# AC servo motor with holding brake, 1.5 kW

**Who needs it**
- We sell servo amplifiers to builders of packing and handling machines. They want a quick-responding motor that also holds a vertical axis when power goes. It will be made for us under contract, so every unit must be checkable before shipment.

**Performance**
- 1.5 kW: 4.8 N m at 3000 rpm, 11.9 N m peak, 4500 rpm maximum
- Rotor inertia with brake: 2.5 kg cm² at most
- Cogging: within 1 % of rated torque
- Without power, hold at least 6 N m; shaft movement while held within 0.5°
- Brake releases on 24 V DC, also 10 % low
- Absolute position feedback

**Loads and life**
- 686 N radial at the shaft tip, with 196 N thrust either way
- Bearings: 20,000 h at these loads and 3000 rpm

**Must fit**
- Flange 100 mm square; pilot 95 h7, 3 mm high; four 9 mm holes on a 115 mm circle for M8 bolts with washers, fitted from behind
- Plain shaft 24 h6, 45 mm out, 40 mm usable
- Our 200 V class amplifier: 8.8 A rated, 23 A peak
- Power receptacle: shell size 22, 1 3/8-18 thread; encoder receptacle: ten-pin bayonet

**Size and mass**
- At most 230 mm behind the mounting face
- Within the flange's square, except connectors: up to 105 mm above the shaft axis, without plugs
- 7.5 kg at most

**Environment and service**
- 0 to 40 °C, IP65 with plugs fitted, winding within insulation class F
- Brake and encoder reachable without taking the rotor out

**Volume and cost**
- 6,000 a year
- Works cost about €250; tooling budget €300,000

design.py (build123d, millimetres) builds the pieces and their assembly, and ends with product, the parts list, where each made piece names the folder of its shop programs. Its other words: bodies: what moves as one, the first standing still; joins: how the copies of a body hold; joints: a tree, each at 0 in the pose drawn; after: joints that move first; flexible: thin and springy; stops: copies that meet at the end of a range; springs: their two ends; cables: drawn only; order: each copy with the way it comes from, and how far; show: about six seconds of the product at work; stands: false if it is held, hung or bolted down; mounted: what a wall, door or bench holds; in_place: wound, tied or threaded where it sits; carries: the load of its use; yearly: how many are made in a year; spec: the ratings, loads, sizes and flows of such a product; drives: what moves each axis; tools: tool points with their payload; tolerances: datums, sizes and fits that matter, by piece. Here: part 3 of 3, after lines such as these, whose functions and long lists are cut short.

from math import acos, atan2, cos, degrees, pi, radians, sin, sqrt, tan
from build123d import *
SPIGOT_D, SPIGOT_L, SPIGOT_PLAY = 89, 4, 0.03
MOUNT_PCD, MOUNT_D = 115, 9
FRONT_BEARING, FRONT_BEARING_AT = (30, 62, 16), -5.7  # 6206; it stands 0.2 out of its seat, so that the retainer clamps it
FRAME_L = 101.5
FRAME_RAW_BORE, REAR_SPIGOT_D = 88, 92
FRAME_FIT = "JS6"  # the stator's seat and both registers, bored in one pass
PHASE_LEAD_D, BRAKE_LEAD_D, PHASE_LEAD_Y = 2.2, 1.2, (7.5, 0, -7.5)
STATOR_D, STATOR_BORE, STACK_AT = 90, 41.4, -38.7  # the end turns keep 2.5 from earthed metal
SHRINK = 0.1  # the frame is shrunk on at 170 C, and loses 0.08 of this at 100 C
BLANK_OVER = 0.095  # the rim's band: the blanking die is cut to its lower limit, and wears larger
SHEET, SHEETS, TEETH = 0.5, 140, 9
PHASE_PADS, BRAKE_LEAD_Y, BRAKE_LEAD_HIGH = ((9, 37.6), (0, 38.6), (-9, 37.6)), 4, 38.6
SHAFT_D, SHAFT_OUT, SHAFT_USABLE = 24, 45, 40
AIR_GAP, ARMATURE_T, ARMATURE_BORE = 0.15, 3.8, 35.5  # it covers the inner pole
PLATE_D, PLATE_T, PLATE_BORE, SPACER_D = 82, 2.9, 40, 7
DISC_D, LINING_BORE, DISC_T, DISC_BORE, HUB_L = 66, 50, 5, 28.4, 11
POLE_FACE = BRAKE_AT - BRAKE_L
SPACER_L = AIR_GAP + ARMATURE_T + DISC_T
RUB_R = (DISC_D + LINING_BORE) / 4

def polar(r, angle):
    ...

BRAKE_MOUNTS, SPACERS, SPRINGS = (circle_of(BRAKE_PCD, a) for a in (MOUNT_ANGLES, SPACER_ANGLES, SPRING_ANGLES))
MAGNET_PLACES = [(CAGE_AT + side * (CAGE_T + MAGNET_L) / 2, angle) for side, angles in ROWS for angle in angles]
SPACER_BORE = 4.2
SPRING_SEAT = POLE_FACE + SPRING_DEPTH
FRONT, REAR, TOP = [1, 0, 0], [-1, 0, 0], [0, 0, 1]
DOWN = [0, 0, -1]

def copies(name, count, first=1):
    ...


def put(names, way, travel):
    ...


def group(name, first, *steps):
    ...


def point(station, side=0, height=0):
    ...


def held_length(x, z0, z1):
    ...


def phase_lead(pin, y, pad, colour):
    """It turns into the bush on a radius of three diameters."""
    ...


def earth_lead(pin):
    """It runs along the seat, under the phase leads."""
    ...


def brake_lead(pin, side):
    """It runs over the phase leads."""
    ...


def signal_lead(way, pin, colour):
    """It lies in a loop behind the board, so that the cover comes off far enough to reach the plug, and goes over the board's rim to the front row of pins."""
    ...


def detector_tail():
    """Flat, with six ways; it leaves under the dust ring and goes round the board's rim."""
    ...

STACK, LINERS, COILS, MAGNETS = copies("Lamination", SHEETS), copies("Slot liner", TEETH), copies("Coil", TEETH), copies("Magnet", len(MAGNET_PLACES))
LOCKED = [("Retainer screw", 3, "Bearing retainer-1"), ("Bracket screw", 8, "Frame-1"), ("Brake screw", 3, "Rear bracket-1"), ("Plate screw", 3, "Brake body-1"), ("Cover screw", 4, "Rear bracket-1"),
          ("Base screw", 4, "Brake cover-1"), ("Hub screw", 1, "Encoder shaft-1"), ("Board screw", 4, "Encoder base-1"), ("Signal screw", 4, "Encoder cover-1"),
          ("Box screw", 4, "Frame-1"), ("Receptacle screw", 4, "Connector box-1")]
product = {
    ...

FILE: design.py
    "joins": [
        *[[a, b, "glue"] for a, b in zip(STACK, STACK[1:])],  # bonding varnish between the sheets
        *[[sheet, "Frame-1", "press"] for sheet in (STACK[0], STACK[-1])],  # the shrink fit, which grips the bonded stack from its first sheet to its last
        ["End insulator-1", STACK[0], "glue"], ["End insulator-2", STACK[-1], "glue"],  # the impregnating varnish
        *[[c, liner, "glue"] for c, liner in zip(COILS, LINERS)],
        *[[c, "End insulator-2", "tie"] for c in COILS],
        *[[c, "Connection board-1", "solder"] for c in COILS],
        *[[part, "Shaft-1", "glue"] for part in [*MAGNETS, "Magnet cage-1", *copies("Balance ring", 2)]],
        *[["Magnet sleeve-1", part, "glue"] for part in MAGNETS + copies("Balance ring", 2)],
        ["Front bearing inner-1", "Shaft-1", "press"], ["Rear bearing inner-1", "Shaft-1", "press"], ["Oil seal-1", "Front bracket-1", "press"],
        ["Lead bush-1", "Frame-1", "press"], ["Front dowel-1", "Frame-1", "press"], ["Rear dowel-1", "Frame-1", "press"],
        ["Stator dowel-1", "Frame-1", "press"], ["Encoder dowel-1", "Brake cover-1", "press"], ["Brake socket-1", "Rear bracket-1", "press"],
        ["Brake coil-1", "Brake body-1", "glue"], ["Brake plug-1", "Brake body-1", "glue"], ["Brake plug-1", "Brake coil-1", "solder"],
        *[[screw, tapped_piece, "glue"] for name, count, tapped_piece in LOCKED for screw in copies(name, count)],  # removable thread lock
        *[[inner, "Encoder shaft-1", "glue"] for inner in copies("Encoder bearing inner", 2)],
        *[[outer, "Encoder base-1", "glue"] for outer in copies("Encoder bearing outer", 2)],  # it cures with the preload on
        ["Disc hub-1", "Encoder shaft-1", "glue"], ["Code disc-1", "Disc hub-1", "glue"], ["Detector-1", "Encoder base-1", "glue"], ["Lens-1", "Dust ring-1", "glue"],
        *[[part, "Encoder board-1", "solder"] for part in ("Detector socket-1", "Emitter-1", "Harness socket-1")],
        ["Harness plug-1", "Harness socket-1", "press"],  # the plug has a latch
        *[[pin, "Power receptacle-1", "glue"] for pin in copies("Power contact", 8)],  # solder contacts are bonded in their insert
    ],
    "joints": [
        {"name": "brake", "type": "slide", "on": "housing", "moves": "armature", "at": point(POLE_FACE - AIR_GAP), "axis": FRONT, "range": [0, AIR_GAP]},
        {"name": "shaft", "type": "hinge", "on": "housing", "moves": "rotor", "at": point(FRONT_BEARING_AT), "axis": FRONT, "after": {"brake": AIR_GAP}},
    ],
    "stops": [{"joint": "brake", "at": 0, "between": ["Armature-1", "Friction disc-1"]}, {"joint": "brake", "at": AIR_GAP, "between": ["Armature-1", "Brake body-1"]}],
    "springs": [{"copy": name, "from": ["housing", point(SPRING_SEAT, *p)], "to": ["armature", point(POLE_FACE - AIR_GAP, *p)]} for name, p in zip(copies("Brake spring", 6), SPRINGS)],
    # All nine coils and twelve magnets drive the shaft; it gives its rated torque up to 3000 rpm and turns 4500 at most
    "drives": [{"joint": "shaft", "by": ["Coil-1", "Magnet-1"], "rated": 4.8, "peak": 11.9, "speed": 4500 * 6, "brake": True}],
    "tools": [{"on": "Shaft-1", "at": point(SHAFT_OUT), "payload_kg": 70}],  # the rated radial load on the shaft, 686 N

    # Rails, all from the amplifier's cabinet, which is left out; it holds the breaker, the overload protection and the brake's varistor:
    #   phases U, V, W: 200 V class, 8.8 A rated, 23 A peak; power pins A, B, C, by 1.25 mm2 leads to the connection board, three coils side by side in each phase, in star
    #   earth: power pin D, by a 1.25 mm2 lead to its own screw on the frame's bare seat, which the box is screwed onto
    #   brake: 24 V DC, 0.8 A, through the interlock relay and the emergency stop; power pins G and H, by 0.3 mm2 leads to the socket in the rear bracket, and the brake's plug to the coil
    #   encoder: 5 V, 0.1 A, on pin 8, ground on 5, 3.6 V battery on 4, RS-485 pair on 1 and 2, shield on 10; encoder receptacle, by the harness to the socket on the encoder board
    #   emitter and detector: 3.3 V from the encoder board's regulator, by the emitter's pins and the detector's tail, pulsed while on the battery
    # The six leads in the box each have 40 mm of slack for soldering, and are drawn by their shortest way
    "cables": [
        *[phase_lead(*each) for each in zip("ABC", PHASE_LEAD_Y, PHASE_PADS, ("red", "white", "black"))],
        earth_lead("D"), brake_lead("G", 1), brake_lead("H", -1), detector_tail(),
        *[signal_lead(way, pin, colour) for way, (pin, colour) in enumerate(((8, "red"), (5, "black"), (1, "blue"), (2, "white"), (4, "orange"), (10, "green")))],
    ],
    "order": [
        {"put": ["Frame-1"]},
        group("stator", STACK[0], *[put(sheet, REAR, 5) for sheet in STACK[1:]], put("End insulator-1", FRONT, 10), put("End insulator-2", REAR, 10), put(LINERS, REAR, 90),
              {"put": COILS, "in_place": "wound"}, put("Connection board-1", REAR, 10)),
        put("Stator dowel-1", TOP, 12), put("@stator", REAR, 100),  # the phase and brake leads are led out through the window while the frame is open
        put("Front dowel-1", FRONT, 10), put("Rear dowel-1", REAR, 10),
        # The magnets go on unmagnetised; the rotor is then banded, balanced and magnetised
        group("rotor", "Shaft-1", put("Balance ring-1", REAR, 140), put("Magnet cage-1", REAR, 105),
              *[put(name, [0, *polar(1, angle)], 8) for name, (_, angle) in zip(MAGNETS, MAGNET_PLACES)], put("Balance ring-2", REAR, 65), {"put": ["Magnet sleeve-1"], "in_place": "wound"},
              put(["Rear bearing inner-1", "Rear bearing outer-1"], REAR, 55),
              put("Bearing retainer-1", FRONT, 75), put(["Front bearing inner-1", "Front bearing outer-1"], FRONT, 70), put("Bearing clip-1", FRONT, 55),
              put("Front bracket-1", FRONT, 70), put(copies("Sealing washer", 3), FRONT, 12), put(copies("Retainer screw", 3), FRONT, 32),
              put("Oil seal-1", FRONT, 55), put("Housing O-ring-1", REAR, 155)),
        put("@rotor", FRONT, 160), put(copies("Bracket screw", 4), FRONT, 30),  # a guide tube through the bore holds its tail off the teeth
        group("rear bracket", "Rear bracket-1", put("Frame O-ring-1", FRONT, 6), put("Housing O-ring-2", REAR, 8), put("Wave washer-1", FRONT, 20), put("Bearing O-ring-1", FRONT, 12),
              put("Brake socket-1", REAR, 10)),
        put("@rear bracket", REAR, 55), put(copies("Bracket screw", 4, 5), REAR, 25),  # the brake leads' contacts are first clicked into the socket
        put("Key-1", [0, 1, 0], 10),
        # A mandrel centres the hub, and with it the disc, while the plate is screwed down; the shaft is then turned until its key finds the hub
        group("brake", "Brake body-1", put("Brake plug-1", FRONT, 8), put("Brake coil-1", REAR, 15), put(copies("Brake spring", 6), REAR, 15), put(copies("Spacer", 3), REAR, 10),
              put("Armature-1", REAR, 12), put("Friction disc-1", REAR, 10), put("Brake hub-1", REAR, 12), put("Fixed plate-1", REAR, 10), put(copies("Plate screw", 3), REAR, 25)),
        put("@brake", REAR, 35), put(copies("Brake screw", 3), REAR, 45), put("Hub clip-1", REAR, 8),
        put("Brake cover-1", REAR, 42), put(copies("Cover screw", 4), REAR, 50), put("Encoder dowel-1", REAR, 8),
        group("coupling", "Coupling-1", put("Coupling spring-1", FRONT, 6), put("Coupling spring-2", REAR, 6)),
        put("@coupling", REAR, 10),
        # The disc's tracks are centred to 0.003 on the turning spindle before its glue is cured; the finished encoder is calibrated against a master
        group("encoder", "Encoder base-1", put("Encoder O-ring-1", FRONT, 6), put("Encoder O-ring-2", REAR, 8),
              put(["Encoder bearing inner-2", "Encoder bearing outer-2"], FRONT, 24), put("Bearing spacer-1", FRONT, 20), put("Encoder wave washer-1", FRONT, 16),
              put(["Encoder bearing inner-1", "Encoder bearing outer-1"], FRONT, 15), put("Encoder shaft-1", FRONT, 28),
              put("Detector-1", REAR, 12), put("Disc hub-1", REAR, 10), put("Hub screw-1", REAR, 10), put("Code disc-1", REAR, 12),
              group("dust ring", "Dust ring-1", put("Lens-1", FRONT, 10)), put("@dust ring", REAR, 18),
              group("board", "Encoder board-1", put("Emitter-1", FRONT, 5), put(["Harness socket-1", "Detector socket-1"], REAR, 5)), put("@board", REAR, 8),
              put(copies("Board screw", 4), REAR, 25)),
        put("@encoder", REAR, 15), put(copies("Base screw", 4), REAR, 18),  # it is turned until it seats by hand; its angle to the poles is then stored in it
        put("Harness plug-1", TOP, 6),
        group("encoder cover", "Encoder cover-1", put("Signal gasket-1", TOP, 5), put("Encoder receptacle-1", TOP, 12), put(copies("Signal screw", 4), TOP, 12)),
        put("@encoder cover", REAR, 30), put(copies("Encoder cover screw", 4), REAR, 18),
        put("Lead bush-1", TOP, 8), put("Earth washer-1", TOP, 5), put("Earth lug-1", TOP, 5), put("Earth screw-1", TOP, 10),
        put("Box O-ring-1", TOP, 5), put("Connector box-1", TOP, 10), put(copies("Box screw", 4), TOP, 32), put("Power gasket-1", TOP, 5),
        group("receptacle", "Power receptacle-1", put(copies("Power contact", 8), DOWN, 35)),
        put("@receptacle", TOP, 20), put(copies("Receptacle screw", 4), TOP, 14),
    ],
    "show": [
        {"move": {"brake": AIR_GAP}, "seconds": 0.4},
        {"move": {"shaft": 720}, "seconds": 2},
        {"move": {"shaft": 450}, "seconds": 1},
        {"move": {"shaft": 1440}, "seconds": 2.2},
        {"move": {"brake": 0}, "seconds": 0.4},
    ],
    "tolerances": {
        "Frame": {"features": [{"at": [0, 0, z], "d": d, "size": FRAME_FIT} for d, z in ((SPIGOT_D, -SPIGOT_L / 2), (STATOR_D, -FRAME_L / 2), (REAR_SPIGOT_D, SPIGOT_L / 2 - FRAME_L))]},
        "Lamination": {"features": [{"at": [(STATOR_D + SHRINK) / 2, 0, SHEET / 2], "size": [0, BLANK_OVER]}]},
        "Spacer": held_length((SPACER_D + SPACER_BORE) / 4, 0, SPACER_L),
        "Armature": held_length(RUB_R, 0, ARMATURE_T),
        "Friction disc": held_length(RUB_R, -DISC_T / 2, DISC_T / 2),
    },
    "carries": [{"on": ["Shaft-1"], "newtons": 686}],
    "stands": False,
    "mounted": ["Front bracket-1"],
    "spec": {"size": [253, 100, 145], "grams": 6800, "volts": 200, "watts": 1500, "ip": 65, "mates": [["Front bracket-1", f"PCD {MOUNT_PCD}"]],
             "loads": [{"on": "Shaft-1", "newtons": 196, "way": REAR, "at": point(SHAFT_OUT)}, {"joint": "shaft", "newton_metres": 11.9}]},
}
